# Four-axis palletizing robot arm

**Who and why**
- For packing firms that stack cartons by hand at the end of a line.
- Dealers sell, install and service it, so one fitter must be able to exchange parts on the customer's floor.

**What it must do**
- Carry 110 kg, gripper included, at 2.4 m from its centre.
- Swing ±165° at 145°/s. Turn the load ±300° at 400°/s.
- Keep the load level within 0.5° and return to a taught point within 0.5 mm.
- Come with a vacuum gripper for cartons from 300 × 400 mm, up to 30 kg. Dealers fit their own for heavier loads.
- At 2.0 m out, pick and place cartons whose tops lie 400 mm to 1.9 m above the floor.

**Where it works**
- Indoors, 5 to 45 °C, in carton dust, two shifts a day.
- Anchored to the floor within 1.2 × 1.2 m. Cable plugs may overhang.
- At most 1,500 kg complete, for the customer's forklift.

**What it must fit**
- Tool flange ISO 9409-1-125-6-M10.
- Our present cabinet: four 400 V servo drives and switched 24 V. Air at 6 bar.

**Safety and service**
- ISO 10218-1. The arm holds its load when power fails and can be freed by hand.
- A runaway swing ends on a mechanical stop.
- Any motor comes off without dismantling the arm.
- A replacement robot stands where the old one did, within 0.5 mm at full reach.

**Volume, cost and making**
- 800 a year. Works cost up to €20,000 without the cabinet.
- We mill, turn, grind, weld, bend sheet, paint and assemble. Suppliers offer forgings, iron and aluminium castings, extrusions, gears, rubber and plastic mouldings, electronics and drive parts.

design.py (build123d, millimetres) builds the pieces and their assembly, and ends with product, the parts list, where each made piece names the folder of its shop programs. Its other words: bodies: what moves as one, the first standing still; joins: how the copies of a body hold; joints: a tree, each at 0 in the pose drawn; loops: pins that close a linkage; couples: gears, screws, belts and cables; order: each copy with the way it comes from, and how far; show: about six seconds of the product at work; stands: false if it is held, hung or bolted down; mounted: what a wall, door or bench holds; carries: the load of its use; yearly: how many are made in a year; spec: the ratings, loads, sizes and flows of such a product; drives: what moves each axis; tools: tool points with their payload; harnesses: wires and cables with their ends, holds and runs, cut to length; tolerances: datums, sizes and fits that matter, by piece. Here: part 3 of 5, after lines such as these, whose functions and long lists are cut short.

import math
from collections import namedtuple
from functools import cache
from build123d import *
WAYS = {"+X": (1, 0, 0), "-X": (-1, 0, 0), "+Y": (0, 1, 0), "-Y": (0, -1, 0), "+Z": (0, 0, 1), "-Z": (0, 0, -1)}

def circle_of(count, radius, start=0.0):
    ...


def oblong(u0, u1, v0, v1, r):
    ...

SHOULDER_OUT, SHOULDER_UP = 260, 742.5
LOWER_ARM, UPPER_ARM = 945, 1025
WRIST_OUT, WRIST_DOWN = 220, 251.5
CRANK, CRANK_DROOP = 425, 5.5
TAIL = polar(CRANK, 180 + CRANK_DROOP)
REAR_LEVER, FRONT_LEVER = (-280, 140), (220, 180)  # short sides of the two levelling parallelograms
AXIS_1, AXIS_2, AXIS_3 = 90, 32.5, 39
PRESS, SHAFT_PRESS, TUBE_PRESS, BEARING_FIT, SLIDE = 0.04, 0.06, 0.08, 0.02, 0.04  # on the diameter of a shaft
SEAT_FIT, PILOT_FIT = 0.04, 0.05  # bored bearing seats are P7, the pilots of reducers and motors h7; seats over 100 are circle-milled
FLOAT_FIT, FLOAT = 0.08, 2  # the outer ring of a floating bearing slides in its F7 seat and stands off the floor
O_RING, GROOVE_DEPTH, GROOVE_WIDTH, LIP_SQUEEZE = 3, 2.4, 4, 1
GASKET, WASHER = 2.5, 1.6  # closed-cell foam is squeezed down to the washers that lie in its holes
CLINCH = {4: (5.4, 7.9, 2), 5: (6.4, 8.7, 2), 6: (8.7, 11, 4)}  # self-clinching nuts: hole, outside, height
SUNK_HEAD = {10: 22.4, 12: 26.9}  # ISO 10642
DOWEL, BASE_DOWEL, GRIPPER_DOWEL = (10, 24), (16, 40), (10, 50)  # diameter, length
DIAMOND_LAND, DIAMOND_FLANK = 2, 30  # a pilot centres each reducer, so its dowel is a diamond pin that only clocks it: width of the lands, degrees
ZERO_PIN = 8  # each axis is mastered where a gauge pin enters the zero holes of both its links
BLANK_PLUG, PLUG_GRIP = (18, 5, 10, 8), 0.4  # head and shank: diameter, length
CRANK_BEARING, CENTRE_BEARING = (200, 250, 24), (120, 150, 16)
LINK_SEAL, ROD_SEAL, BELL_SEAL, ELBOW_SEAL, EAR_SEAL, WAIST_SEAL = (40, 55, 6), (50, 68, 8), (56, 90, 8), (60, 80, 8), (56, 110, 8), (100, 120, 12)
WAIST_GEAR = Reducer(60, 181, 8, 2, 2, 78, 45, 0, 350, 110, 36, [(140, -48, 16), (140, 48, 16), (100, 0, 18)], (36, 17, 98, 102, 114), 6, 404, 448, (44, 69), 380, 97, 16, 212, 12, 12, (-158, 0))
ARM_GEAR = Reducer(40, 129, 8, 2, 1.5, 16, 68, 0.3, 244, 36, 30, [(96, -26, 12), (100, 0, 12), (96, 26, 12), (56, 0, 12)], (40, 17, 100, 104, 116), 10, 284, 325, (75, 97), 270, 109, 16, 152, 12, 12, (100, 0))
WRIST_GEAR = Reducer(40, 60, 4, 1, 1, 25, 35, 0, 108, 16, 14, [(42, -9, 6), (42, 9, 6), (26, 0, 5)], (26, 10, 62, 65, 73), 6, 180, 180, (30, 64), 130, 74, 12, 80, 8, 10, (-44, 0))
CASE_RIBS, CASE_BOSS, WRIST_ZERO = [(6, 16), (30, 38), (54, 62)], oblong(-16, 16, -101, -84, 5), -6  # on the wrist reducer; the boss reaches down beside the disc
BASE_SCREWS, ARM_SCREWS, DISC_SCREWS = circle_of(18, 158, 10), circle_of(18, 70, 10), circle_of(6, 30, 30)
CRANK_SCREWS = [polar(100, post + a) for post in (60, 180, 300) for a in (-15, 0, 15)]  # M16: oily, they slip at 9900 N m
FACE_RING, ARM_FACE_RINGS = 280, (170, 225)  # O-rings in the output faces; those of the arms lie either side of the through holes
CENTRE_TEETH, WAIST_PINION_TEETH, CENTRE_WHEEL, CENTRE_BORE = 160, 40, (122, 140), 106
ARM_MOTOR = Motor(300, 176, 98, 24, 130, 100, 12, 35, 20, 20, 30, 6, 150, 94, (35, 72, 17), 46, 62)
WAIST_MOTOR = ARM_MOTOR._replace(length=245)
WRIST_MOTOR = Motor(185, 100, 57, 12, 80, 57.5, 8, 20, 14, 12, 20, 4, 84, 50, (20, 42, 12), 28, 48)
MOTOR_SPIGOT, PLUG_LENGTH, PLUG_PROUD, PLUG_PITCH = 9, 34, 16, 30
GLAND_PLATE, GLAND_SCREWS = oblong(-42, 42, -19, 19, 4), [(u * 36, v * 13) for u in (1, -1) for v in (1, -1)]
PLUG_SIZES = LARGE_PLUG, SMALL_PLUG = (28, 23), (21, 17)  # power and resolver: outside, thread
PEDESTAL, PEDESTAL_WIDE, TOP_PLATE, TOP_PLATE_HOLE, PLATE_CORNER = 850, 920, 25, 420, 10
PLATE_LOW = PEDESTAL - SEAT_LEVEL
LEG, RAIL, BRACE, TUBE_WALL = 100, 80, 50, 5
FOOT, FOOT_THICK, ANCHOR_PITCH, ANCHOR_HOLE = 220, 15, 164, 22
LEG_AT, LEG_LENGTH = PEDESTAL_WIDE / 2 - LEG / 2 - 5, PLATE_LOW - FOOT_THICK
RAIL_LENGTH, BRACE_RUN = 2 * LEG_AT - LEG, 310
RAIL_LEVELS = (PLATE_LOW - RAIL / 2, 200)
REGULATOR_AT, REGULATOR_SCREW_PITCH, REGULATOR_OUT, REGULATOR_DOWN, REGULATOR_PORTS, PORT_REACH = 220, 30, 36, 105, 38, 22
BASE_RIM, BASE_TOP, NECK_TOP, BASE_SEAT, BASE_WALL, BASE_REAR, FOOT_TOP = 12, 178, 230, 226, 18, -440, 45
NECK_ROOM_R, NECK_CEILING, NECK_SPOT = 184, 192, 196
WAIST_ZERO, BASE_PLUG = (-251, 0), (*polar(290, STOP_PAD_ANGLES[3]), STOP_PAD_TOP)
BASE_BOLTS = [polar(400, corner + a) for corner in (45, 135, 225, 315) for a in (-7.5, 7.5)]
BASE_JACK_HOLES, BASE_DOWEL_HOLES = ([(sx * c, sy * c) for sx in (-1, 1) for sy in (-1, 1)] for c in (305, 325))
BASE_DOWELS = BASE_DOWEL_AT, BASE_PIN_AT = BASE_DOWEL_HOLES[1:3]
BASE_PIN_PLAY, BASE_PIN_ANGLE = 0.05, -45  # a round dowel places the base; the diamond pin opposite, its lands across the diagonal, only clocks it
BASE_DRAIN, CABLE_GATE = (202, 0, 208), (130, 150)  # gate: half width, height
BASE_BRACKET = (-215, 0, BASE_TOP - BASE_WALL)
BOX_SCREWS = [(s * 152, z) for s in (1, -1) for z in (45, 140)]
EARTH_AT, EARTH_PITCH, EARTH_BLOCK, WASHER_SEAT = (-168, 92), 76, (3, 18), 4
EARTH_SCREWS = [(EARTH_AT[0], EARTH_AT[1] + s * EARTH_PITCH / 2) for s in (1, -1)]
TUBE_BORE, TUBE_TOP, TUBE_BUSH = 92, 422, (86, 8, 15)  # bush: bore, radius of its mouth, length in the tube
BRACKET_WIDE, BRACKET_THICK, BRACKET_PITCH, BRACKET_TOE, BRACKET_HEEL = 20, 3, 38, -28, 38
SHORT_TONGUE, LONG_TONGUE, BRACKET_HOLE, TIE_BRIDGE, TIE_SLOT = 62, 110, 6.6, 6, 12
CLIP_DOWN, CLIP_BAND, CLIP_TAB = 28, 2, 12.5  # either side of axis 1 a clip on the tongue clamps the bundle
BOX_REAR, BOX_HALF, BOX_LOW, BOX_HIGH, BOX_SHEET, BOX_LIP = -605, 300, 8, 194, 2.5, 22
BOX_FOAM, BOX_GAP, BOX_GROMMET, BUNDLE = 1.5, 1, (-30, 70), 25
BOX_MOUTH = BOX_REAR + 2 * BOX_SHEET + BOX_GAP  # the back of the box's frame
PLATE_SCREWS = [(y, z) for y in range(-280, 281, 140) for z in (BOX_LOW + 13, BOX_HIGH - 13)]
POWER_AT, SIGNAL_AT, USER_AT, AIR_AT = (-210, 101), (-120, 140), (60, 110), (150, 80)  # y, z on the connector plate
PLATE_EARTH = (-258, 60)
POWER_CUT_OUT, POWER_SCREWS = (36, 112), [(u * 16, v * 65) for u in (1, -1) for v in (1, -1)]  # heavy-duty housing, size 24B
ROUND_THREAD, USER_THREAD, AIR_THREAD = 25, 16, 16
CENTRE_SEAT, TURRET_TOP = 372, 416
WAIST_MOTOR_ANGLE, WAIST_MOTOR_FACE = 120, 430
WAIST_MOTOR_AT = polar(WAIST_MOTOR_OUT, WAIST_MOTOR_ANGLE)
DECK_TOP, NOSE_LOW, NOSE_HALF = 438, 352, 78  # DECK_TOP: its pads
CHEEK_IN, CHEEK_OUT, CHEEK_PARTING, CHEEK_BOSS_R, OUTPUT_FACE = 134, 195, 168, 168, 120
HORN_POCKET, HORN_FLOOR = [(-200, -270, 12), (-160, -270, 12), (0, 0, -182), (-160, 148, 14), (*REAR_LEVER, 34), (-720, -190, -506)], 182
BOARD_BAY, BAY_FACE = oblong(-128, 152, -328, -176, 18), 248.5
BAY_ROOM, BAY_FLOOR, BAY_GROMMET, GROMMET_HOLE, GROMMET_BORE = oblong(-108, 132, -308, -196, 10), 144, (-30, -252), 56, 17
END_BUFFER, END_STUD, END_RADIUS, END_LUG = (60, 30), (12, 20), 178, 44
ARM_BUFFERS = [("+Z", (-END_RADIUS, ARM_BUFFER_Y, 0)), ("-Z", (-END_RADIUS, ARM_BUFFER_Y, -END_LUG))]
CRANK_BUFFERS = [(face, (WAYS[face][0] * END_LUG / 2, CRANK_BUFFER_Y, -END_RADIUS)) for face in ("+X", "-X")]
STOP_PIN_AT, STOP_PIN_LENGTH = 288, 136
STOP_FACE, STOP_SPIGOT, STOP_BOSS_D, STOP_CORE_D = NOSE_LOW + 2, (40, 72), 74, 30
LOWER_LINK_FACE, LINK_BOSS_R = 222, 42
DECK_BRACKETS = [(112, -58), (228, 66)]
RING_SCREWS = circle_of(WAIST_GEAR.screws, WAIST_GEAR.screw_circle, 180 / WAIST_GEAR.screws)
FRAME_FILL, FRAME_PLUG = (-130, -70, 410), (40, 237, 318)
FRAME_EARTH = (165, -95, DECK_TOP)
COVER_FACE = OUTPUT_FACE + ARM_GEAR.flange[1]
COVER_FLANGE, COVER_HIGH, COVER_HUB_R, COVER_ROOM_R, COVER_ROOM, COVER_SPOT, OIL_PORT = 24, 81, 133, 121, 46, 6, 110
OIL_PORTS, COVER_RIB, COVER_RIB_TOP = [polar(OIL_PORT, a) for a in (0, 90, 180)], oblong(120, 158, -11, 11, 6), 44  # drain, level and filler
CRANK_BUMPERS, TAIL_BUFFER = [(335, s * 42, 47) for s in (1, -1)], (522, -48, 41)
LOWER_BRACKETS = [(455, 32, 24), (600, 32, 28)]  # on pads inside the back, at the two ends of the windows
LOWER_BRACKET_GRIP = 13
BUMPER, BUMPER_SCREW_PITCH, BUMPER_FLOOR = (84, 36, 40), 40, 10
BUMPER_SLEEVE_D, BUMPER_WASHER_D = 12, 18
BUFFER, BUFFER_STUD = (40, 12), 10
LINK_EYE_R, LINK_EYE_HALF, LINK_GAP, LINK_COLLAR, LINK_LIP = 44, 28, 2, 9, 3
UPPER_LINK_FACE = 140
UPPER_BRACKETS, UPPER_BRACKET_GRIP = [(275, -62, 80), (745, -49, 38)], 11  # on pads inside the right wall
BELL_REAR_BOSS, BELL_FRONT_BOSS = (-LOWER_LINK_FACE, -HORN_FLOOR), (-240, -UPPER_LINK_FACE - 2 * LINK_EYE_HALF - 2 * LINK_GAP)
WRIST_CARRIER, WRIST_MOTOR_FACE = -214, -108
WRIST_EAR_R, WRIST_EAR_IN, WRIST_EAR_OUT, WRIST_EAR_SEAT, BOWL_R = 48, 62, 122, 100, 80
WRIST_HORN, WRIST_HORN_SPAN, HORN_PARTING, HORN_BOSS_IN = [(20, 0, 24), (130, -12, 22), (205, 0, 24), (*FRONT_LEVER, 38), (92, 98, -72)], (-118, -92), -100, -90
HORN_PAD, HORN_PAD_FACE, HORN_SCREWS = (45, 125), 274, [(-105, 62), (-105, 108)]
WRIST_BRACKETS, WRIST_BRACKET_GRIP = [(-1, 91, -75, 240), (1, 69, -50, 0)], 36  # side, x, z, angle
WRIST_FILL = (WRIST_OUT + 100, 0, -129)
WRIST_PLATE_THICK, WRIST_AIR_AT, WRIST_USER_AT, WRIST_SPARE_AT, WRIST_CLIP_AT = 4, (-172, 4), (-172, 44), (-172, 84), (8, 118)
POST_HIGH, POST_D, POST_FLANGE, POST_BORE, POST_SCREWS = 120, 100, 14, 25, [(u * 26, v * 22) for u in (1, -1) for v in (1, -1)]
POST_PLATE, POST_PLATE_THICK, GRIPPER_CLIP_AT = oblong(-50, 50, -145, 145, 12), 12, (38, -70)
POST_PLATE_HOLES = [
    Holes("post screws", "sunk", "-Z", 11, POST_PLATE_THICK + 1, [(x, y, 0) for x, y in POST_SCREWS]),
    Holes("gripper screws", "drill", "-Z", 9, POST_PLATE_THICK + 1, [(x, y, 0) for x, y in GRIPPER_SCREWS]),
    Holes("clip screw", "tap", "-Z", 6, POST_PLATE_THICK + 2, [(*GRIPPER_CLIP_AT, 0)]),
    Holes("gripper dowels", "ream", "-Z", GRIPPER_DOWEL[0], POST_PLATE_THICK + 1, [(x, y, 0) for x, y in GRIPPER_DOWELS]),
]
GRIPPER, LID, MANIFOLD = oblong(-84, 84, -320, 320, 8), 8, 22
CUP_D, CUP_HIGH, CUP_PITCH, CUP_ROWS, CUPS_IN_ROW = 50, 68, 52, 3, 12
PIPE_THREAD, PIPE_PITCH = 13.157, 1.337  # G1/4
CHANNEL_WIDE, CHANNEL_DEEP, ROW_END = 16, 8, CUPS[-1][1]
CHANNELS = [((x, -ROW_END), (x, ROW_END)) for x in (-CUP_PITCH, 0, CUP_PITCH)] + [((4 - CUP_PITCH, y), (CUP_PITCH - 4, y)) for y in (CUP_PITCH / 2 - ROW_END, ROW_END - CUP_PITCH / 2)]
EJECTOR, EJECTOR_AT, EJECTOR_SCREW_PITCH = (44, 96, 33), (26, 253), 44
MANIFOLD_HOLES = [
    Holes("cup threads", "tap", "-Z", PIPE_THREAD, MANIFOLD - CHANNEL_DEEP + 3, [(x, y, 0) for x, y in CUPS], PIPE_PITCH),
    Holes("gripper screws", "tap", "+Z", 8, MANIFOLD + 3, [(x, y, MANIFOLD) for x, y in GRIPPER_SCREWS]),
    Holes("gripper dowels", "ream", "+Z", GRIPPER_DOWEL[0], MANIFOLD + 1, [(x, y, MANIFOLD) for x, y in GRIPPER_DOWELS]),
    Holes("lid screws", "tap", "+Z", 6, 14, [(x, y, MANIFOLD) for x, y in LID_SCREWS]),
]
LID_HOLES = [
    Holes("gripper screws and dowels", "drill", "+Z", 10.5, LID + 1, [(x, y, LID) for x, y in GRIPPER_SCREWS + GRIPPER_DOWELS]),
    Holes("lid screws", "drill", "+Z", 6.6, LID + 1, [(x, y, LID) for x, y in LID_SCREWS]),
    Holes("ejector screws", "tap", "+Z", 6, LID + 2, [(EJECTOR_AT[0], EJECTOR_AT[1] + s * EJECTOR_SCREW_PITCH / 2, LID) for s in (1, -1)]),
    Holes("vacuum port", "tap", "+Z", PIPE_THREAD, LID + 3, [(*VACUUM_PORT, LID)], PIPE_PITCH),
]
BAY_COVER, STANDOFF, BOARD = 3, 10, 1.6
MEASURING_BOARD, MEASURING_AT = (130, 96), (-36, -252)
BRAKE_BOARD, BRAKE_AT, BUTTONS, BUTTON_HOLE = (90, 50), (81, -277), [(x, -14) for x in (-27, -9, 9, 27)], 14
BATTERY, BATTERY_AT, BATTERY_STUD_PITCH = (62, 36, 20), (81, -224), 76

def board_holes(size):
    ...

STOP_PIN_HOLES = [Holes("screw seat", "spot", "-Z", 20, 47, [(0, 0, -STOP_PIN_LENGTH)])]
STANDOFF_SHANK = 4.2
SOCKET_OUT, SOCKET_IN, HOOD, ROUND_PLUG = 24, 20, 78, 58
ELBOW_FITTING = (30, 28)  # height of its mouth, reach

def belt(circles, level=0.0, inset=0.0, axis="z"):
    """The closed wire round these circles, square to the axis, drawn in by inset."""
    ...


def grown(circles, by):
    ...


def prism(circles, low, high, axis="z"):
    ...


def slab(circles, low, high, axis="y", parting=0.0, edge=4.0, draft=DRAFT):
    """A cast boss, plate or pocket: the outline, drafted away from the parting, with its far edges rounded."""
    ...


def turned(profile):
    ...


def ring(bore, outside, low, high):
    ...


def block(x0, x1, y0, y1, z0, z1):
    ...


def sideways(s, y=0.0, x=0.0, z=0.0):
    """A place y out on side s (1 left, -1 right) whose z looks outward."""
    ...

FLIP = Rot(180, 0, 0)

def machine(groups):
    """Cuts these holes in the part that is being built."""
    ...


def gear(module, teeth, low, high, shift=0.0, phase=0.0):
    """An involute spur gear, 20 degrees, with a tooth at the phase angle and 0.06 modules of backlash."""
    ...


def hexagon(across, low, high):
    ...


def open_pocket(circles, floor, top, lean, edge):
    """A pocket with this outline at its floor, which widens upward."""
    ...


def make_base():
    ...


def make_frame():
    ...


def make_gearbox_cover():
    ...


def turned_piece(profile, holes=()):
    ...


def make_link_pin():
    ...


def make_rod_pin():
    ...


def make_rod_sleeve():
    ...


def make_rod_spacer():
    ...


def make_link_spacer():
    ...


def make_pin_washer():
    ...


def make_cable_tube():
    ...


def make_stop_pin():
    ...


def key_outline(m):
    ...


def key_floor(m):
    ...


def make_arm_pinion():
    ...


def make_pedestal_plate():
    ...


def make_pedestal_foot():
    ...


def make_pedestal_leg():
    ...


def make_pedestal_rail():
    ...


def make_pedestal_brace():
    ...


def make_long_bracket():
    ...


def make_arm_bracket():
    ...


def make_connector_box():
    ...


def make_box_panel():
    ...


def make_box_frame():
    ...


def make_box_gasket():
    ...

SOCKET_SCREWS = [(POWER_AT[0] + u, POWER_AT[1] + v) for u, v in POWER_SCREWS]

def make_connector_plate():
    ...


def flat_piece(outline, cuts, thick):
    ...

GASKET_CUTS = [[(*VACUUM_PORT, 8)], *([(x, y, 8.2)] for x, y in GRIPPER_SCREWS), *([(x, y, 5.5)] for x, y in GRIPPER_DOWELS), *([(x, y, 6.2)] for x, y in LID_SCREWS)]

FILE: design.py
def make_gripper_gasket():
    return flat_piece(GRIPPER, GASKET_CUTS, GASKET)


def make_post_plate():
    with BuildPart() as plate:
        add(prism(POST_PLATE, 0, POST_PLATE_THICK))
        machine(POST_PLATE_HOLES)
    return plate.part


def make_gripper_lid():
    with BuildPart() as lid:
        add(prism(GRIPPER, 0, LID))
        machine(LID_HOLES)
    return lid.part

def make_gripper_manifold():
    with BuildPart() as manifold:
        add(prism(GRIPPER, 0, MANIFOLD))
        for a, b in CHANNELS:
            add(prism([(*a, CHANNEL_WIDE / 2), (*b, CHANNEL_WIDE / 2)], MANIFOLD - CHANNEL_DEEP, MANIFOLD + 1), mode=Mode.SUBTRACT)
        machine(MANIFOLD_HOLES)
    return manifold.part


def make_bumper():
    long, wide, high = BUMPER
    with BuildPart() as bumper:
        add(slab(oblong(-long / 2, long / 2, -wide / 2, wide / 2, 11), 0, high, "z", 0, 5, 5))
        for s in (1, -1):
            add(open_pocket([(s * BUMPER_SCREW_PITCH / 2, 0, BUMPER_WASHER_D / 2 + 0.5)], BUMPER_FLOOR, high + 1, 2, 0), mode=Mode.SUBTRACT)
            add(open_pocket([(s * BUMPER_SCREW_PITCH / 2, 0, BUMPER_SLEEVE_D / 2 - 0.3)], -1, BUMPER_FLOOR + 1, 1, 0), mode=Mode.SUBTRACT)
    return bumper.part


def board(size):
    return flat_piece(oblong(-size[0] / 2, size[0] / 2, -size[1] / 2, size[1] / 2, 3), [[(u, v, 1.6)] for u, v in board_holes(size)], BOARD)


def make_measuring_board():
    return board(MEASURING_BOARD)


def make_brake_board():
    return board(BRAKE_BOARD)


# ======== Bought: cycloidal reducers

def solid_of(*solids, less=()):
    with BuildPart() as piece:
        add(list(solids))
        add(list(less), mode=Mode.SUBTRACT)
    return piece.part


def groove(d, z):
    return ring(d - 2 * GROOVE_DEPTH, d + 2, z - GROOVE_WIDTH / 2, z + GROOVE_WIDTH / 2)


def face_groove(bore):
    return ring(bore + O_RING - GROOVE_WIDTH, bore + O_RING + GROOVE_WIDTH, 0, GROOVE_DEPTH)


def crank_spots(g):
    return circle_of(3, g.module * (g.sun + g.spur) / 2)


def disc_room(g):
    return g.levels[0], g.levels[0] + 2 * g.levels[1] + 3


def main_balls(g):
    """Radius of a ball, radius of their circle, and the levels of the two rows."""
    r = 0.75 * g.pin_d
    return r, g.pin_circle - 1.4 * r, (disc_room(g)[0] - r - 2, disc_room(g)[1] + r + 2)


def make_reducer_case(g):
    spots, (low, high) = circle_of(g.screws, g.screw_circle, 180 / g.screws), g.flange
    spigot = (g.spigot_d - PILOT_FIT) / 2
    with BuildPart() as case:
        add(ring(0, g.body_d - PILOT_FIT, g.start, high))
        if g is WRIST_GEAR:
            add([slab([(0, 0, g.flange_d / 2 + 3)], *rib, "z", sum(rib) / 2, 2) for rib in CASE_RIBS])
            add(prism(CASE_BOSS, WRIST_ZERO - 9, high - 1))
            add(prism([(0, WRIST_ZERO, ZERO_PIN / 2)], -g.flange_d, 0, "y"), mode=Mode.SUBTRACT)
            add([Pos(x, y) * ring(0, g.screw_d + 6, WRIST_ZERO - 9, low) for x, y in spots], mode=Mode.SUBTRACT)
        elif g is WAIST_GEAR:
            add([Rot(0, 0, (k + 0.5) * 360 / g.screws) * prism(oblong(g.pin_circle, g.flange_d / 2, -15, 15, 7), low, high) for k in range(g.screws)])
            add(ring(0, g.flange_d + 2, high - 6, high))
        else:
            add(ring(0, g.flange_d, low, high))
        add(turned([(0, high), (spigot, high), (spigot, g.top - 1), (spigot - 1, g.top), (0, g.top)]))
        add([ring(0, 2 * g.pin_circle, 0, g.top), groove(g.spigot_d, high + 5), *[groove(g.body_d, low - 12)] * (g is ARM_GEAR)], mode=Mode.SUBTRACT)
        add([Pos(x, y) * ring(0, g.screw_d + 1, low, high) for x, y in spots], mode=Mode.SUBTRACT)
        add([Pos(x, y) * ring(0, g.pin_d, disc_room(g)[0] + 1, disc_room(g)[1] - 1) for x, y in circle_of(g.pins, g.pin_circle)])
    return case.part


def make_reducer_carrier(g, screws):
    low, high = disc_room(g)
    ball, circle, rows = main_balls(g)
    pilot = (g.carrier_d - PILOT_FIT) / 2
    with BuildPart() as carrier:
        add(turned([(g.bore / 2, 0), (pilot - 1, 0), (pilot, 1), (pilot, low), (g.bore / 2, low)]))
        add([Rot(0, 0, a) * prism(g.post, low, high) for a in (60, 180, 300)])
        add(ring(g.bore, g.carrier_d, high, g.levels[2]))
        add([ring(2 * (circle - ball) - 0.1, g.carrier_d + 2, z - ball - 0.05, z + ball + 0.05) for z in rows], mode=Mode.SUBTRACT)
        add([Pos(x, y) * ring(0, g.journal_d + 0.1, low - 12, g.levels[2]) for x, y in crank_spots(g)], mode=Mode.SUBTRACT)
        add([Pos(x, y) * ring(0, g.output_d, 0, 2 * g.output_d + 1) for x, y in screws], mode=Mode.SUBTRACT)
        add(Pos(*g.dowel) * ring(0, DOWEL[0], 0, DOWEL[1] / 2), mode=Mode.SUBTRACT)
        if g is WAIST_GEAR:
            floor = g.levels[2] - CENTRE_BEARING[2]
            add([ring(0, CENTRE_BEARING[1], floor, g.levels[2]), ring(0, CENTRE_BEARING[1] - 9, floor - FLOAT, floor), face_groove(FACE_RING)], mode=Mode.SUBTRACT)
        if g is ARM_GEAR:
            add(ring(0, g.bore, 2, 8))
            add([*map(face_groove, ARM_FACE_RINGS), *(Pos(x, y) * ring(0, 17, 0, g.levels[2]) for x, y in CRANK_SCREWS)], mode=Mode.SUBTRACT)
    return carrier.part


def make_main_bearing(g):
    ball, circle, _ = main_balls(g)
    return solid_of(ring(2 * g.pin_circle - 1.4 * ball, 2 * g.pin_circle, -ball - 1, ball + 1), *(Rot(0, 0, 15 * k + 7) * Pos(circle, 0) * Solid.make_sphere(ball) for k in range(24)))


def make_cycloid_disc(g):
    """One lobe fewer than there are pins; its centre lies one throw along y from the reducer's axis."""
    points = []
    for k in range(8 * (g.pins - 1)):
        t = math.tau * k / (8 * (g.pins - 1))
        pin = Vector(g.pin_circle * math.cos(t) - g.throw * math.cos(g.pins * t), g.pin_circle * math.sin(t) - g.throw * math.sin(g.pins * t))
        normal = Vector(g.pin_circle * math.cos(t) - g.throw * g.pins * math.cos(g.pins * t), g.pin_circle * math.sin(t) - g.throw * g.pins * math.sin(g.pins * t))
        points.append((pin - normal.normalized() * (g.pin_d / 2 + 0.15)).rotate(Axis.Z, 90))
    with BuildPart() as disc:
        with BuildSketch():
            add(Face(Wire.make_polygon(points)))
            Circle(g.bore / 2 + g.throw + 1, mode=Mode.SUBTRACT)
            with Locations(*crank_spots(g)):
                Circle(g.journal_d / 2 + 2 * g.throw + 0.05, mode=Mode.SUBTRACT)
            add([Rot(0, 0, a) * Face(belt(grown(g.post, g.throw + 0.5))) for a in (60, 180, 300)], mode=Mode.SUBTRACT)
        extrude(amount=g.levels[1] / 2, both=True)
    return disc.part


def disc_places(g):
    middle = sum(disc_room(g)) / 2
    return [Pos(0, g.throw, middle - (g.levels[1] + 1) / 2), Pos(0, -g.throw, middle + (g.levels[1] + 1) / 2) * FLIP]


def make_eccentric_shaft(g):
    return solid_of(ring(0, g.journal_d, g.levels[0] - 11.9, g.levels[4] + 2), gear(g.module, g.spur, *g.levels[3:], -g.shift, 180 + 180 / g.spur),
                    *(place * ring(0, g.journal_d + 4 * g.throw, -g.levels[1] / 2, g.levels[1] / 2) for place in disc_places(g)))


def make_centre_gear():
    g, top = WAIST_GEAR, CENTRE_SEAT - BASE_SEAT
    return solid_of(ring(0, CENTRE_BEARING[0] + BEARING_FIT, g.levels[2] - CENTRE_BEARING[2], top + CENTRE_BEARING[2]), ring(0, CENTRE_BEARING[0] + 8, g.levels[2], top),
                    gear(g.module, g.sun, g.levels[3] - 1, g.levels[4] + 1), gear(g.module, CENTRE_TEETH, *CENTRE_WHEEL), less=[ring(0, CENTRE_BORE, 0, 200)])


# ======== Bought: servo motors

def motor_levels(m):
    """The rear bearing, the brake, the resolver and the plugs."""
    brake = m.length - m.cover - m.brake / 2
    return brake - m.bearing[2], brake, brake + m.brake, brake + m.brake + 16


def motor_outline(m, by=0):
    a, b = m.across / 2 - 5, (m.corner - 5) * math.sqrt(2) - (m.across / 2 - 5)
    return grown([(x, y, 5) for x, y in ((a, -b), (a, b), (b, a), (-b, a), (-a, b), (-a, -b), (-b, -a), (b, -a))], by)


def screw_flutes(m):
    return [Pos(x, y) * ring(0, 2 * m.screw_d, m.flange, m.length + 1) for x, y in circle_of(4, m.screw_circle, 45)]


def plug_places(m):
    return [Pos(m.across / 2 + PLUG_PROUD - PLUG_LENGTH + 8, s * PLUG_PITCH / 2, motor_levels(m)[3]) * Rot(0, 90, 0) for s in (1, -1)]


@cache
def make_motor_housing(m):
    rear, brake, _, _ = motor_levels(m)
    half = m.across / 2
    return solid_of(prism(oblong(-half, half, -half, half, m.screw_d * 1.5), 0, m.flange), prism(motor_outline(m, -1), m.flange, m.length - m.cover), ring(0, m.spigot_d - PILOT_FIT, -MOTOR_SPIGOT, 0),
                    less=[*screw_flutes(m), *(Pos(x, y) * ring(0, m.screw_d + 1, 0, m.flange) for x, y in circle_of(4, m.screw_circle, 45)), groove(m.spigot_d, -MOTOR_SPIGOT / 2),
                          turned([(0, -20), (m.shaft_d / 2 + 8, -20), (m.shaft_d / 2 + 8, 0), (m.bearing[1] / 2, 0), (m.bearing[1] / 2, m.flange + 1), (m.stator_d / 2, m.flange + 1), (m.stator_d / 2, rear),
                                  (m.bearing[1] / 2, rear), (m.bearing[1] / 2, brake), (m.stator_d / 2, brake), (m.stator_d / 2, m.length), (0, m.length)])])


@cache
def make_motor_cover(m):
    with BuildPart() as cover:
        add(slab(motor_outline(m), m.length - m.cover, m.length, "z", 0, 3, 0))
        add([*screw_flutes(m), ring(0, m.stator_d, m.length - m.cover, m.length - 4)], mode=Mode.SUBTRACT)
        add(block(m.across / 2 - 23, m.across / 2, -PLUG_PITCH / 2 - 13, PLUG_PITCH / 2 + 15, motor_levels(m)[2] + 1, m.length - 3))
        if m is not WRIST_MOTOR:
            plate = Pos(m.across / 2, 0, motor_levels(m)[3])
            add([plate * prism(GLAND_PLATE, -1, 3, "x"), *(plate * slab([(y, z, 4)], 0, 6, "x", edge=1) for y, z in GLAND_SCREWS)])
        add([place * turned([(0, -10), (t / 2, -10), (t / 2, 0), (d / 2 + 0.3, 0), (d / 2 + 0.3, 20), (0, 20)]) for place, (d, t) in zip(plug_places(m), PLUG_SIZES)], mode=Mode.SUBTRACT)
    return cover.part


@cache
def make_motor_stator(m):
    low, high, head = m.flange + 3, motor_levels(m)[0] - 2, m.stator_d / 8
    bore, yoke = m.rotor_d / 2 + 1, m.stator_d / 2
    coil = prism([(0, z, bore / 4.4) for z in (low + bore / 4.4, high - bore / 4.4)], bore + 2, yoke - 7, "x")
    return solid_of(ring(2 * bore, 2 * yoke, low + head, high - head), *(Rot(0, 0, 30 * k) * coil for k in range(12)))


@cache
def make_motor_rotor(p):
    m = p.motor
    rear, brake, resolver, _ = motor_levels(m)
    head, floor = m.stator_d / 8, m.socket - m.nose
    return solid_of(ring(0, m.shaft_d, -m.nose, resolver - 1), ring(0, m.rotor_d, m.flange + 3 + head, rear - 2 - head), ring(0, 0.7 * m.stator_d, brake + 5, brake + 10), ring(0, 17, 0, resolver + 20),
                    less=[ring(0, m.socket_d, -m.nose, floor), ring(0, p.screw_d, floor, floor + 2.75 * p.screw_d), block(0, key_floor(m) + m.key + 0.3, -m.key / 2, m.key / 2, -m.nose, floor)])


@cache
def make_motor_brake(m):
    _, brake, resolver, _ = motor_levels(m)
    return solid_of(ring(m.shaft_d + 4, m.stator_d - 10, brake, resolver), less=[ring(0, 0.7 * m.stator_d + 4, brake + 4.8, brake + 10.2)])


@cache
def make_motor_resolver(m):
    level = motor_levels(m)[2]
    return solid_of(ring(18, 48, level, level + 4), ring(18, 42, level + 4, level + 20))


@cache
def make_motor_bearing(m):
    bore, outside, wide = m.bearing
    return solid_of(ring(bore + 0.04, outside, 0, wide), less=[ring(0.72 * bore + 0.28 * outside, 0.25 * bore + 0.75 * outside, z, z + 1) for z in (0, wide - 1)])


@cache
def make_motor_plug(size):
    d, thread_d = size
    return solid_of(ring(0, thread_d, -8, 0), ring(0, d, 0, PLUG_LENGTH - 14), hexagon(thread_d + 1, PLUG_LENGTH - 14, PLUG_LENGTH - 8))


def make_key(m):
    return solid_of(prism(key_outline(m), key_floor(m), key_floor(m) + m.key, "x"))


# ======== Bought: standard parts

def taper(size):
    """Pitch radius, roller diameter, and the radius of a raceway that lies off the pitch cone."""
    pitch, roller = (size[0] + size[1]) / 4, 0.23 * (size[1] - size[0])
    return pitch, roller, lambda off, z: pitch + off / math.cos(math.radians(14)) + (z - size[2] / 2) * math.tan(math.radians(14))


@cache
def make_bearing_cup(size):
    _, roller, race = taper(size)
    wide = 0.8 * size[2]
    return turned_piece([(race(roller / 2 + 0.04, 0), 0), (size[1] / 2 - 1, 0), (size[1] / 2, 1), (size[1] / 2, wide), (race(roller / 2 + 0.04, wide), wide)])


@cache
def make_bearing_cone(size):
    (pitch, roller, race), wide = taper(size), size[2]
    seat = 0.3 - roller / 2
    inner = turned([(size[0] / 2, 0), (race(seat, 0) + 0.5, 0), (race(seat, 0.92 * wide), 0.92 * wide), (race(seat, wide) + 1.5, 0.92 * wide), (race(seat, wide) + 1.5, wide), (size[0] / 2 + 1, wide), (size[0] / 2, wide - 1)])
    return solid_of(inner, *(Rot(0, 0, 20 * k + 10) * Pos(pitch, 0, wide / 2) * Rot(0, 14, 0) * ring(0, roller, -0.33 * wide, 0.33 * wide) for k in range(18)))


@cache
def make_outer_ring(size):
    pitch, ball, middle = (size[0] + size[1]) / 2, (size[1] - size[0]) / 4, size[2] / 2
    return solid_of(ring(pitch + 0.6 * ball, size[1], 0, size[2]), less=[ring(0, pitch + ball + 0.08, middle - 0.41 * ball, middle + 0.41 * ball)])


@cache
def make_inner_ring(size):
    pitch, ball = (size[0] + size[1]) / 2, (size[1] - size[0]) / 4
    return solid_of(ring(size[0], pitch - 0.6 * ball, 0, size[2]), *(Rot(0, 0, 15 * k + 7) * Pos(pitch / 2, 0, size[2] / 2) * Solid.make_sphere(ball / 2) for k in range(24)))


@cache
def make_shaft_seal(size, lip=0.0):
    r, room, wide = size[0] / 2, (size[1] - size[0]) / 2, size[2]
    return turned_piece([(r + 1.5, 0), (r + room, 0), (r + room, wide), (r + room - 1.6, wide), (r + room - 1.6, 2), (r + 2.8, 2), (r + 2.8, wide - 0.5), (r + 1.5, wide - 0.5), (r - lip, 0.72 * wide), (r - lip, 0.62 * wide), (r + 1.5, 2)])


def make_reducer_seal(g):
    return make_shaft_seal((g.carrier_d, 2 * g.pin_circle, 8), LIP_SQUEEZE)


def make_motor_seal(m):
    return make_shaft_seal((m.shaft_d, m.shaft_d + 16, 7), LIP_SQUEEZE)


@cache
def make_lock_nut(size):
    bore, outside, high = size
    return solid_of(turned([(bore / 2, 0), (outside / 2 - 3, 0), (outside / 2, 2), (outside / 2, high), (bore / 2, high)]),
                    less=[Rot(0, 0, 45 + 90 * k) * block(outside / 2 - 2.5, outside, -3, 3, 0, high) for k in range(4)])


@cache
def make_end_cap(size):
    r, wide = size[0] / 2, size[1]
    return turned_piece([(0, 0.8), (r - 1.5, 0.8), (r, -0.7), (r, -wide), (r - 2.5, -wide), (r - 2.5, -1), (0, -1)])


@cache
def make_o_ring(bore):
    with BuildPart() as o_ring:
        Torus((bore + O_RING) / 2, O_RING / 2)
    return o_ring.part


def shank(d, length):
    return [(0, -length), (d / 2 - 0.6, -length), (d / 2, 0.6 - length)]


@cache
def make_cap_screw(d, length):
    head, key = {4: (7, 3), 6: (10, 5), 8: (13, 6), 10: (16, 8), 12: (18, 10), 16: (24, 14)}[d]
    return solid_of(turned([*shank(d, length), (d / 2, 0), (head / 2, 0), (head / 2, 0.9 * d), (0.44 * head, d), (0, d)]), less=[hexagon(key, 0.45 * d, d)])


@cache
def make_button_screw(d, length):
    head, high, key = {3: (5.7, 1.65, 2), 4: (7.6, 2.2, 2.5), 5: (9.5, 2.75, 3), 6: (10.5, 3.3, 4)}[d]
    return solid_of(turned([*shank(d, length), (d / 2, 0), (head / 2, 0), (head / 2, 0.15 * high), (0.45 * head, 0.4 * high), (0.25 * head, high), (0, high)]), less=[hexagon(key, 0.35 * high, high)])


@cache
def make_sunk_screw(d, length):
    return solid_of(turned([*shank(d, length), (d / 2, (d - SUNK_HEAD[d]) / 2), (SUNK_HEAD[d] / 2, 0), (0, 0)]), less=[hexagon(d - 4, -0.375 * d, 0)])


@cache
def make_base_bolt():
    return solid_of(turned([*shank(24, 70), (12, 0), (0, 0)]), hexagon(36, 0, 15))


@cache
def make_washer(bore, outside, thick):
    return solid_of(ring(bore, outside, 0, thick))


@cache
def make_clinch_nut(d):
    hole, outside, high = CLINCH[d]
    return solid_of(ring(d, hole, -0.9, 0), ring(d, outside, 0, high))


@cache
def make_stud(d, length):
    return turned_piece([(0, 0), (d / 2, 0), (d / 2, length - 0.1 * d), (0.4 * d, length), (0, length)])


def make_earth_nut():
    return solid_of(hexagon(10, 0, 5.2), less=[ring(0, 6, 0, 5.2)])


@cache
def make_battery_nut():
    return solid_of(hexagon(7, 0, 3.2), turned([(0, 3.2), (3.3, 3.2), (2.8, 5), (0, 5)]), less=[ring(0, 4, 0, 5)])


@cache
def make_dowel(d, length):
    return turned_piece([(0, 0), (0.4 * d, 0), (d / 2, 0.1 * d), (d / 2, length - 0.1 * d), (0.4 * d, length), (0, length)])


@cache
def make_diamond_pin(d, length, play=SLIDE, press=0):
    """The upper half is round and pressed in; the lower slides in and bears only on two lands, which look along y."""
    head, shank_d, slope = d - play, d + press, math.tan(math.radians(DIAMOND_FLANK))
    waist = (DIAMOND_LAND + slope * math.sqrt(head ** 2 - DIAMOND_LAND ** 2)) / 2
    blank = turned([(0, 0), (0.4 * d, 0), (head / 2, 0.1 * d), (head / 2, length / 2), (shank_d / 2, length / 2), (shank_d / 2, length - 0.1 * d), (0.4 * d, length), (0, length)])
    with BuildPart() as pin:
        add(blank)
        with BuildSketch():
            Circle(d)
            Polygon((waist, 0), (0, waist / slope), (-waist, 0), (0, -waist / slope), mode=Mode.SUBTRACT)
        extrude(amount=length / 2, mode=Mode.SUBTRACT)
    return pin.part


def make_eye_bolt():
    return solid_of(turned([*shank(16, 27), (8, 0), (17.5, 0), (17.5, 6), (12, 11), (0, 11)]), sideways(1, 0, 0, 30.5) * Solid.make_torus(24.5, 7))


@cache
def make_blanking_plug():
    head, high, d, length = BLANK_PLUG
    return turned_piece([*shank(d + PLUG_GRIP, length), ((d + PLUG_GRIP) / 2, 0), (head / 2, 0), (head / 2, high - 2), (head / 2 - 2, high), (0, high)])


@cache
def make_tube_bush():
    bore, mouth, length = TUBE_BUSH
    with BuildPart() as bush:
        add([ring(bore, TUBE_BORE, -length, 0), ring(bore, bore + 2 * mouth + 1, 0, mouth)])
        fillet(bush.edges().group_by(Axis.Z)[-1].sort_by(SortBy.RADIUS)[0], mouth)
    return bush.part


def make_earth_block():
    foot, high = EARTH_BLOCK
    return solid_of(prism([(0, s * EARTH_PITCH / 2, 7) for s in (-1, 1)], 0, foot), block(-7, 7, -29, 29, foot, high), less=[Pos(0, s * EARTH_PITCH / 2) * ring(0, 6.4, 0, foot) for s in (1, -1)])


@cache
def make_standoff():
    return solid_of(ring(3, STANDOFF_SHANK, 0, STANDOFF + BAY_COVER))


@cache
def make_oil_plug():
    return solid_of(turned([*shank(16, 12), (8, 0), (10.5, 0), (10.5, 3), (0, 3)]), less=[hexagon(8, -4, 3)])


@cache
def make_drain_coupling():
    return solid_of(turned([*shank(16, 12), (8, 0), (11, 0), (11, 15), (18, 15), (18, 41), (15, 44), (0, 44)]), hexagon(24, 2, 12))


def make_buffer():
    return turned_piece([*shank(8, BUFFER_STUD), (4, 0), (BUFFER[0] / 2, 0), (BUFFER[0] / 2, BUFFER[1] - 4), (BUFFER[0] / 2 - 4, BUFFER[1]), (0, BUFFER[1])])


@cache
def make_end_buffer():
    r, high = END_BUFFER[0] / 2, END_BUFFER[1]
    return turned_piece([*shank(*END_STUD), (END_STUD[0] / 2, 0), (r, 0), (r, high - 3), (r - 3, high), (0, high)])


def make_grommet(wall, bore):
    r = GROMMET_HOLE / 2
    return turned_piece([(r - 5, -3), (r, -3), (r + 1.5, 0), (r, 0), (r, wall), (r + 3, wall), (r + 3, wall + 3), (bore / 2, wall + 3), (bore / 2, wall - 4)])


def make_battery():
    long, wide, high = BATTERY
    return solid_of(slab(oblong(-long / 2, long / 2, -wide / 2, wide / 2, 5), 0, high, "z", 0, 3, 0), prism([(s * BATTERY_STUD_PITCH / 2, 0, 5) for s in (-1, 1)], 0, 3),
                    less=[Pos(s * BATTERY_STUD_PITCH / 2, 0) * ring(0, 4.5, 0, 3) for s in (1, -1)])


def make_power_socket():
    wide, long = POWER_CUT_OUT
    return solid_of(prism(oblong(-22, 22, -70, 70, 4), 0, 4), prism(oblong(-21.5, 21.5, -59, 59, 5), 4, SOCKET_OUT), prism(oblong(1 - wide / 2, wide / 2 - 1, 1 - long / 2, long / 2 - 1, 3), -SOCKET_IN, SOCKET_OUT + 12),
                    less=[Pos(u, v) * ring(0, 4.5, 0, 4) for u, v in POWER_SCREWS])


def make_power_plug():
    wide, long = POWER_CUT_OUT
    return solid_of(slab(oblong(-21.5, 21.5, -60, 60, 9), 0, HOOD - 22, "z", 0, 5), hexagon(34, HOOD - 22, HOOD), less=[prism(grown(oblong(1 - wide / 2, wide / 2 - 1, 1 - long / 2, long / 2 - 1, 3), -PRESS / 2), 0, 13)])


@cache
def make_panel_socket(thread):
    return solid_of(ring(0, thread, -SOCKET_IN, SOCKET_OUT), hexagon(thread + 5, 0, 6))


@cache
def make_round_plug(thread):
    r = thread / 2
    return turned_piece([(0, 0), (r, 0), (r, -10), (r + 3, -10), (r + 3, 8), (r + 1.5, 10), (r + 1.5, ROUND_PLUG - 20), (r - 2, ROUND_PLUG), (0, ROUND_PLUG)])


@cache
def make_air_bulkhead():
    return solid_of(ring(0, AIR_THREAD, -SOCKET_IN, SOCKET_OUT), hexagon(AIR_THREAD + 5, 0, 8), less=[ring(0, 7, -SOCKET_IN, SOCKET_OUT)])


@cache
def make_panel_nut(thread):
    return solid_of(hexagon(thread + 5, 0, 4), less=[ring(0, thread, 0, 4)])


def make_panel_blank():
    return solid_of(ring(0, USER_THREAD, -10, 0), hexagon(USER_THREAD + 5, 0, 6))


def clip_loop(d):
    return d / 2 + CLIP_TAB, d / 2 + CLIP_BAND


@cache
def make_clip(d):
    x, z = clip_loop(d)
    return solid_of(prism([(x, z, z)], -7.5, 7.5, "y"), block(-8, x, -7.5, 7.5, 0, CLIP_BAND), less=[prism([(x, z, d / 2)], -8, 8, "y"), ring(0, 6.4, 0, CLIP_BAND)])


@cache
def make_suction_cup():
    r = CUP_D / 2
    folds = [(9, -14), (r - 1, -24), (r - 9, -33), (r, -43), (r - 9, -53), (r, -CUP_HIGH)]
    return solid_of(turned([(3, 9), (PIPE_THREAD / 2, 9), (PIPE_THREAD / 2, 0), (8, 0), (8, -14), *folds, *((a - 2.5, z) for a, z in folds[::-1]), (3, -14)]), hexagon(17, -7, 0) - ring(0, 6, -7, 0))


def make_ejector():
    wide, long, high = EJECTOR
    return solid_of(slab(oblong(-wide / 2, wide / 2, -long / 2, long / 2, 4), 0, high, "z", 0, 2, 0), sideways(1, long / 2, 0, high / 2) * ring(0, 22, -2, 18),
                    less=[Pos(0, s * EJECTOR_SCREW_PITCH / 2) * ring(0, 6.6, 0, high) for s in (1, -1)])


def make_regulator():
    """Bracket, body, knob, bowl, gauge and two elbows; x looks away from the pedestal."""
    body = Pos(REGULATOR_OUT, 0, -REGULATOR_DOWN)
    stack = turned([(0, -140), (5, -140), (5, -124), (14, -122), (21, -110), (21, 0), (16, 0), (16, 66), (13, 70), (0, 70)])
    return solid_of(prism(oblong(-25, 25, -REGULATOR_DOWN - 20, 10, 5), 0, BRACKET_THICK, "x"), body * prism(oblong(2 - REGULATOR_OUT, 24, -24, 24, 5), -18, 18), body * stack,
                    body * Rot(0, 90, 0) * turned([(0, 0), (8, 0), (8, 28), (20, 28), (20, 44), (0, 44)]), body * sideways(1) * ring(0, 18, -REGULATOR_PORTS - 10, REGULATOR_PORTS + 10),
                    *(port * ring(0, 16, -PORT_REACH, 0) for port in regulator_ports()), less=[prism([(s * REGULATOR_SCREW_PITCH / 2, 0, 3.3)], 0, BRACKET_THICK, "x") for s in (1, -1)])


def regulator_ports():
    """Inlet and outlet."""
    return [Pos(REGULATOR_OUT, s * REGULATOR_PORTS, -REGULATOR_DOWN) * Rot(0, angle, 0) * Pos(0, 0, PORT_REACH) for s, angle in ((1, 180), (-1, 90))]


def make_elbow_fitting():
    high, reach = ELBOW_FITTING
    return solid_of(ring(0, PIPE_THREAD, -7, 0), hexagon(17, 0, 8), ring(0, 15, 8, high), sideways(1, 0, 0, high) * ring(0, 18, -9, reach), less=[ring(0, 7, -7, high), sideways(1, 0, 0, high) * ring(0, 8, -4, reach)])


# ======== Places

BASE = Pos(0, 0, PEDESTAL)
FRAME = BASE * Rot(0, 0, AXIS_1)
SHOULDER = FRAME * Pos(SHOULDER_OUT, 0, SHOULDER_UP)
LEAN, TILT = Rot(0, AXIS_2 - 90, 0), Rot(0, AXIS_3, 0)
LOWER = SHOULDER * LEAN
ELBOW = LOWER * Pos(LOWER_ARM, 0, 0) * LEAN.inverse()
UPPER = ELBOW * TILT
WRIST = UPPER * Pos(UPPER_ARM, 0, 0) * TILT.inverse()
TOOL = WRIST * Pos(WRIST_OUT, 0, -WRIST_DOWN)
CRANK_PLACE = SHOULDER * TILT * Rot(0, 180 - CRANK_DROOP, 0)
ROD = SHOULDER * TILT * Pos(TAIL[0], 0, TAIL[1]) * TILT.inverse() * LEAN
LOWER_LINK = SHOULDER * Pos(REAR_LEVER[0], -LOWER_LINK_FACE - LINK_GAP - LINK_EYE_HALF, REAR_LEVER[1]) * LEAN
UPPER_LINK = ELBOW * Pos(FRONT_LEVER[0], -UPPER_LINK_FACE - LINK_GAP - LINK_EYE_HALF, FRONT_LEVER[1]) * TILT
ROD_EYES = [ROD, ROD * Pos(LOWER_ARM, 0, 0)]
LINK_EYES = [SHOULDER * sideways(-1, LOWER_LINK_FACE, *REAR_LEVER), ELBOW * sideways(-1, LOWER_LINK_FACE, *REAR_LEVER),
             ELBOW * sideways(1, BELL_FRONT_BOSS[1], *FRONT_LEVER), WRIST * sideways(-1, UPPER_LINK_FACE, *FRONT_LEVER)]
LINK_BOSSES = [LOWER_LINK_FACE - HORN_FLOOR] * 3 + [UPPER_LINK_FACE + HORN_BOSS_IN]
SIDES = (1, -1)

WAIST_REDUCER = BASE * Pos(0, 0, BASE_SEAT)
ARM_REDUCERS = [LOWER * sideways(1, OUTPUT_FACE), CRANK_PLACE * sideways(-1, OUTPUT_FACE)]  # clocked with their outputs
ARM_CASES = [SHOULDER * sideways(s, OUTPUT_FACE) for s in SIDES]
WRIST_REDUCER = WRIST * Pos(WRIST_OUT, 0, WRIST_CARRIER)
COVERS = [SHOULDER * sideways(s, COVER_FACE) * Rot(0, 0, 90 * s) for s in SIDES]  # their x looks down
ARM_MOTORS = [cover * Pos(0, 0, COVER_HIGH) for cover in COVERS]
WAIST_MOTOR_PLACE = FRAME * Pos(*WAIST_MOTOR_AT, WAIST_MOTOR_FACE) * Rot(0, 0, WAIST_MOTOR_ANGLE - 90)
WRIST_MOTOR_PLACE = WRIST * Pos(WRIST_OUT, 0, WRIST_MOTOR_FACE) * Rot(0, 0, 180)
MOTORS = [(WAIST_MOTOR_PLACE, WAIST_MOTOR), *((place, ARM_MOTOR) for place in ARM_MOTORS), (WRIST_MOTOR_PLACE, WRIST_MOTOR)]
POWER_PLUGS, RESOLVER_PLUGS = ([place * plug_places(m)[k] for place, m in MOTORS] for k in (0, 1))

# How far each arm reducer's output stands turned in its case, and with it the eccentric shafts and the pinion
ARM_TURNS = [AXIS_2 - 90, CRANK_DROOP - 180 - AXIS_3]
ECCENTRIC_TURNS = [-ARM_GEAR.pins * turn for turn in ARM_TURNS]
ARM_RATIO, WRIST_RATIO, CENTRE_RATIO = (1 + g.pins * g.spur / g.sun for g in (ARM_GEAR, WRIST_GEAR, WAIST_GEAR))
WAIST_RATIO = CENTRE_RATIO * CENTRE_TEETH / WAIST_PINION_TEETH
ARM_ROTORS = [motor * Rot(0, 0, ARM_RATIO * turn - 90 * s) for motor, turn, s in zip(ARM_MOTORS, ARM_TURNS, SIDES)]
WAIST_ROTOR = WAIST_MOTOR_PLACE * Rot(0, 0, (180 + WAIST_MOTOR_ANGLE * CENTRE_TEETH) / WAIST_PINION_TEETH)
WRIST_ROTOR = WRIST_MOTOR_PLACE * Rot(0, 0, 180)

BAY = SHOULDER * sideways(-1, -BAY_FACE - WASHER - BAY_COVER)  # z looks in from the cover's outer face
POST_END = TOOL * Pos(0, 0, -POST_HIGH)
LID_TOP = POST_END * Pos(0, 0, -POST_PLATE_THICK)
CUP_FACE = LID_TOP * Pos(0, 0, -LID - WASHER - MANIFOLD)
PLATE_ON_WRIST = WRIST * Plane.YZ.offset(HORN_PAD_FACE).location
DOWN_BRACKET = BASE * Pos(BASE_BRACKET[0], -58, BASE_BRACKET[2]) * Rot(0, 0, 90) * FLIP
DECK_BRACKET_PLACES = [FRAME * Pos(x, y, DECK_TOP) * Rot(0, 0, turn) for (x, y), turn in zip(DECK_BRACKETS, (90, -90))]
ARM_BRACKETS = [*(LOWER * Pos(at) * Rot(0, 0, -90) * FLIP for at in LOWER_BRACKETS), *(UPPER * Pos(at) * sideways(1) * Rot(0, 0, -90) for at in UPPER_BRACKETS),
                *(WRIST * sideways(-s, -WRIST_EAR_IN, x, z) * Rot(0, 0, s * angle) for s, x, z, angle in WRIST_BRACKETS)]
ARM_BRACKET_GRIPS = [LOWER_BRACKET_GRIP] * 2 + [UPPER_BRACKET_GRIP] * 2
END_BUFFERS = [SHOULDER * Plane(spot, z_dir=WAYS[face]).location for face, spot in ARM_BUFFERS + CRANK_BUFFERS]
BUMPERS = [LOWER * Pos(at) for at in CRANK_BUMPERS]
BUMPER_HOLES = [place * Pos(s * BUMPER_SCREW_PITCH / 2, 0) for place in BUMPERS for s in SIDES]
REGULATOR = Pos(-PEDESTAL_WIDE / 2, REGULATOR_AT, PLATE_LOW + TOP_PLATE / 2) * Rot(0, 0, 180)
CLIPS = [PLATE_ON_WRIST * Pos(*WRIST_CLIP_AT, WRIST_PLATE_THICK) * Rot(0, 0, 180), POST_END * Pos(*GRIPPER_CLIP_AT)]
HARNESS_CLIPS = [place * Plane((BRACKET_HEEL, 0, tongue - CLIP_DOWN), x_dir=(0, 0, 1), z_dir=(1, 0, 0)).location for place, tongue in ((DOWN_BRACKET, LONG_TONGUE), (DECK_BRACKET_PLACES[0], SHORT_TONGUE))]
QUARTERS = [Rot(0, 0, 90 * k) for k in range(4)]


def across_box(x):
    return BASE * Plane.YZ.offset(x).location


def on_plate(at, out=0.0):
    """A place on the connector plate whose z looks out of the box."""
    return BASE * Plane((BOX_REAR - out, *at), x_dir=(0, -1, 0), z_dir=(-1, 0, 0)).location


def on_box_wall(at, out=0.0):
    return on_plate(at, BOX_REAR - BASE_REAR + BOX_SHEET + out)


def on_wrist(at, out=0.0):
    return PLATE_ON_WRIST * Pos(*at, WRIST_PLATE_THICK + out)


def up(z):
    return Pos(0, 0, z)


def motor_bearings(m):
    return [up(m.flange + 1 - m.bearing[2]), up(motor_levels(m)[0])]


if __name__ == "__main__":
    foot, leg, rail, brace = make_pedestal_foot(), make_pedestal_leg(), make_pedestal_rail(), make_pedestal_brace()

    gearbox_cover, arm_pinion, link_pin, rod_pin, rod_sleeve, pin_washer = make_gearbox_cover(), make_arm_pinion(), make_link_pin(), make_rod_pin(), make_rod_sleeve(), make_pin_washer()
    long_bracket, arm_bracket, bumper, rod_spacer, main_key = make_long_bracket(), make_arm_bracket(), make_bumper(), make_rod_spacer(), make_key(ARM_MOTOR)
    arm_case, arm_carrier = make_reducer_case(ARM_GEAR), make_reducer_carrier(ARM_GEAR, ARM_SCREWS)
    (waist_shaft, waist_disc, waist_balls), (arm_shaft, arm_disc, arm_balls), (wrist_shaft, wrist_disc, wrist_balls) = (
        (make_eccentric_shaft(g), make_cycloid_disc(g), make_main_bearing(g)) for g in (WAIST_GEAR, ARM_GEAR, WRIST_GEAR))
    box_panel, link_spacer, small_washer, gripper_washer = make_box_panel(), make_link_spacer(), make_washer(6.4, 12, WASHER), make_washer(8.4, 16, WASHER)
    bracket_holes = [Pos(s * BRACKET_PITCH / 2, 0) for s in SIDES]
    assembly = Compound(children=[
        *[q * Pos(LEG_AT, LEG_AT) * foot for q in QUARTERS],  # Pedestal foot
        *[q * Pos(LEG_AT, LEG_AT, FOOT_THICK) * leg for q in QUARTERS],  # Pedestal leg
        *[q * sideways(1, 0, LEG_AT, z) * rail for z in RAIL_LEVELS for q in QUARTERS],  # Pedestal rail
        *[q * Pos(0, LEG_AT) * Rot(0, 0, a) * Pos((RAIL_LENGTH - BRACE_RUN) / 2, 0, RAIL_LEVELS[0] - (RAIL + BRACE_RUN) / 2) * Rot(0, -45, 0) * Rot(0, 0, 180) * brace for q in QUARTERS for a in (0, 180)],  # Pedestal brace
        up(PLATE_LOW) * make_pedestal_plate(),  # Pedestal plate-1
        BASE * Pos(*BASE_DOWEL_AT, -BASE_DOWEL[1] / 2) * make_dowel(*BASE_DOWEL),  # Base dowel-1
        BASE * Pos(*BASE_PIN_AT, BASE_DOWEL[1] / 2) * Rot(0, 0, BASE_PIN_ANGLE) * FLIP * make_diamond_pin(*BASE_DOWEL, BASE_PIN_PLAY, PRESS),  # Base diamond pin-1
        REGULATOR * make_regulator(),  # Filter regulator-1
        *[REGULATOR * Pos(BRACKET_THICK, s * REGULATOR_SCREW_PITCH / 2) * Rot(0, 90, 0) * make_button_screw(6, 10) for s in SIDES],  # Regulator screw

        BASE * make_base(),  # Base-1
        *[BASE * Pos(x, y, FOOT_TOP - WASHER_SEAT) * make_washer(25, 44, WASHER_SEAT) for x, y in BASE_BOLTS],  # Base washer
        *[BASE * Pos(x, y, FOOT_TOP) * make_base_bolt() for x, y in BASE_BOLTS],  # Base bolt
        BASE * make_cable_tube(),  # Cable tube-1
        *[BASE * place * make_tube_bush() for place in (up(NECK_CEILING) * FLIP, up(TUBE_TOP))],  # Tube bush
        BASE * Pos(*BASE_JACK_HOLES[0], FOOT_TOP) * Rot(0, 0, 45) * make_eye_bolt(),  # Eye bolt-1
        *[place * make_blanking_plug() for place in (BASE * Pos(BASE_PLUG), FRAME * Pos(FRAME_PLUG) * sideways(1))],  # Blanking plug
        BASE * make_connector_box(),  # Connector box-1
        *[BASE * up(z) * box_panel for z in (BOX_LOW, BOX_HIGH - BOX_SHEET)],  # Box panel
        across_box(BOX_MOUTH - BOX_SHEET) * make_box_frame(),  # Box frame-1
        *[on_box_wall(at) * make_cap_screw(8, 12) for at in BOX_SCREWS],  # Box screw
        *[across_box(BOX_MOUTH) * Pos(y, z) * make_clinch_nut(5) for y, z in PLATE_SCREWS],  # Box nut
        on_box_wall(BOX_GROMMET, -BOX_SHEET) * make_grommet(BOX_SHEET, BUNDLE),  # Box grommet-1
        on_box_wall(EARTH_AT) * make_earth_block(),  # Earth block-1
        *[place * make_cap_screw(6, 16) for place in (*(on_box_wall(at, EARTH_BLOCK[0]) for at in EARTH_SCREWS), FRAME * Pos(FRAME_EARTH) * up(WASHER))],  # Earth screw
        *[place * small_washer for place in (on_plate(PLATE_EARTH, -BOX_SHEET) * FLIP, FRAME * Pos(FRAME_EARTH))],  # Earth washer
        on_plate(PLATE_EARTH) * FLIP * make_stud(6, 16),  # Earth stud-1
        on_plate(PLATE_EARTH, -BOX_SHEET - WASHER) * FLIP * make_earth_nut(),  # Earth nut-1
        across_box(BOX_REAR + BOX_SHEET + (BOX_GAP - BOX_FOAM) / 2) * make_box_gasket(),  # Box gasket-1
        *[across_box(BOX_REAR + BOX_SHEET) * Pos(y, z) * make_washer(5.3, 10, BOX_GAP) for y, z in PLATE_SCREWS],  # Box washer
        across_box(BOX_REAR) * make_connector_plate(),  # Connector plate-1
        *[on_plate(at) * make_button_screw(5, 10) for at in PLATE_SCREWS],  # Connector plate screw
        on_plate(POWER_AT) * make_power_socket(),  # Power socket-1
        *[on_plate(at, 4) * make_cap_screw(4, 10) for at in SOCKET_SCREWS],  # Socket screw
        *[on_plate(at, -BOX_SHEET) * FLIP * make_clinch_nut(4) for at in SOCKET_SCREWS],  # Socket nut
        on_plate(POWER_AT, SOCKET_OUT) * make_power_plug(),  # Power plug-1
        on_plate(SIGNAL_AT) * make_panel_socket(ROUND_THREAD),  # Signal socket-1
        on_plate(SIGNAL_AT, -BOX_SHEET) * FLIP * make_panel_nut(ROUND_THREAD),  # Signal socket nut-1
        on_plate(SIGNAL_AT, SOCKET_OUT) * make_round_plug(ROUND_THREAD),  # Signal plug-1
        *[place * make_panel_socket(USER_THREAD) for place in (on_plate(USER_AT), on_wrist(WRIST_USER_AT))],  # Tool socket
        *[place * make_round_plug(USER_THREAD) for place in (on_wrist(WRIST_USER_AT, SOCKET_OUT), on_plate(USER_AT, SOCKET_OUT))],  # Tool plug
        *[place * make_air_bulkhead() for place in (on_plate(AIR_AT), on_wrist(WRIST_AIR_AT))],  # Air bulkhead
        *[on_plate(at, -BOX_SHEET) * FLIP * make_panel_nut(USER_THREAD) for at in (USER_AT, AIR_AT)],  # Panel nut
        *[on_wrist(at, -WRIST_PLATE_THICK) * FLIP * make_panel_nut(USER_THREAD) for at in (WRIST_USER_AT, WRIST_AIR_AT, WRIST_SPARE_AT)],  # Panel nut
        on_wrist(WRIST_SPARE_AT) * make_panel_blank(),  # Panel blank-1

        WAIST_REDUCER * make_reducer_case(WAIST_GEAR),  # Waist reducer case-1
        WAIST_REDUCER * make_reducer_carrier(WAIST_GEAR, BASE_SCREWS),  # Waist reducer carrier-1
        *[WAIST_REDUCER * up(z) * waist_balls for z in main_balls(WAIST_GEAR)[2]],  # Waist main bearing
        *[WAIST_REDUCER * Pos(x, y) * waist_shaft for x, y in crank_spots(WAIST_GEAR)],  # Waist eccentric shaft
        *[WAIST_REDUCER * place * waist_disc for place in disc_places(WAIST_GEAR)],  # Waist cycloid disc
        WAIST_REDUCER * up(WAIST_GEAR.start) * make_reducer_seal(WAIST_GEAR),  # Waist reducer seal-1
        WAIST_REDUCER * make_centre_gear(),  # Centre gear-1
        *[BASE * up(z) * make_outer_ring(CENTRE_BEARING) for z in (BASE_SEAT + WAIST_GEAR.levels[2] - CENTRE_BEARING[2], CENTRE_SEAT)],  # Centre bearing outer ring
        *[BASE * up(z) * make_inner_ring(CENTRE_BEARING) for z in (BASE_SEAT + WAIST_GEAR.levels[2] - CENTRE_BEARING[2], CENTRE_SEAT)],  # Centre bearing inner ring
        WAIST_REDUCER * up(GROOVE_DEPTH / 2) * make_o_ring(FACE_RING),  # Large O-ring-1
        WAIST_REDUCER * up(WAIST_GEAR.flange[1] + 5) * make_o_ring(WAIST_GEAR.spigot_d - 5),  # Waist O-ring-1
        *[BASE * Pos(x, y, NECK_SPOT) * FLIP * make_cap_screw(12, 50) for x, y in BASE_SCREWS],  # Waist carrier screw
        *[WAIST_REDUCER * Pos(x, y, WAIST_GEAR.flange[0]) * FLIP * make_cap_screw(12, 45) for x, y in RING_SCREWS],  # Waist case screw
        *[place * Pos(*g.dowel, -DOWEL[1] / 2) * make_diamond_pin(*DOWEL) for place, g in zip((WAIST_REDUCER, *ARM_REDUCERS, WRIST_REDUCER), (WAIST_GEAR, ARM_GEAR, ARM_GEAR, WRIST_GEAR))],  # Reducer dowel

        FRAME * make_frame(),  # Frame-1
        FRAME * up(TURRET_TOP) * FLIP * make_shaft_seal(WAIST_SEAL),  # Waist seal-1
        FRAME * Pos(STOP_PIN_AT, 0, STOP_FACE) * make_stop_pin(),  # Stop pin-1
        FRAME * Pos(STOP_PIN_AT, 0, STOP_FACE - STOP_PIN_LENGTH + STOP_PIN_HOLES[0].depth) * FLIP * make_cap_screw(12, 180),  # Stop pin screw-1
        *[place * make_end_buffer() for place in END_BUFFERS],  # End buffer
        *[place * make_oil_plug() for place in (FRAME * Pos(FRAME_FILL), *(motor * Pos(OIL_PORTS[2]) for motor in ARM_MOTORS), WRIST * Pos(WRIST_FILL) * Rot(0, 90, 0), WRIST_REDUCER * FLIP)],  # Oil plug
        *[motor * Pos(OIL_PORTS[1]) * make_oil_plug() for motor in ARM_MOTORS],  # Oil plug
        *[place * make_drain_coupling() for place in (BASE * Pos(BASE_DRAIN) * Rot(0, 90, 0), *(motor * Pos(OIL_PORTS[0]) for motor in ARM_MOTORS))],  # Drain coupling

        *[place * arm_case for place in ARM_CASES],  # Arm reducer case
        *[place * arm_carrier for place in ARM_REDUCERS],  # Arm reducer carrier
        *[place * up(z) * arm_balls for place in ARM_CASES for z in main_balls(ARM_GEAR)[2]],  # Arm main bearing
        *[place * Pos(x, y) * Rot(0, 0, turn) * arm_shaft for place, turn in zip(ARM_REDUCERS, ECCENTRIC_TURNS) for x, y in crank_spots(ARM_GEAR)],  # Arm eccentric shaft
        *[place * Location((Rot(0, 0, turn) * disc).position, disc.orientation) * arm_disc for place, turn in zip(ARM_REDUCERS, ECCENTRIC_TURNS) for disc in disc_places(ARM_GEAR)],  # Arm cycloid disc
        *[place * up(ARM_GEAR.start) * make_reducer_seal(ARM_GEAR) for place in ARM_CASES],  # Arm reducer seal
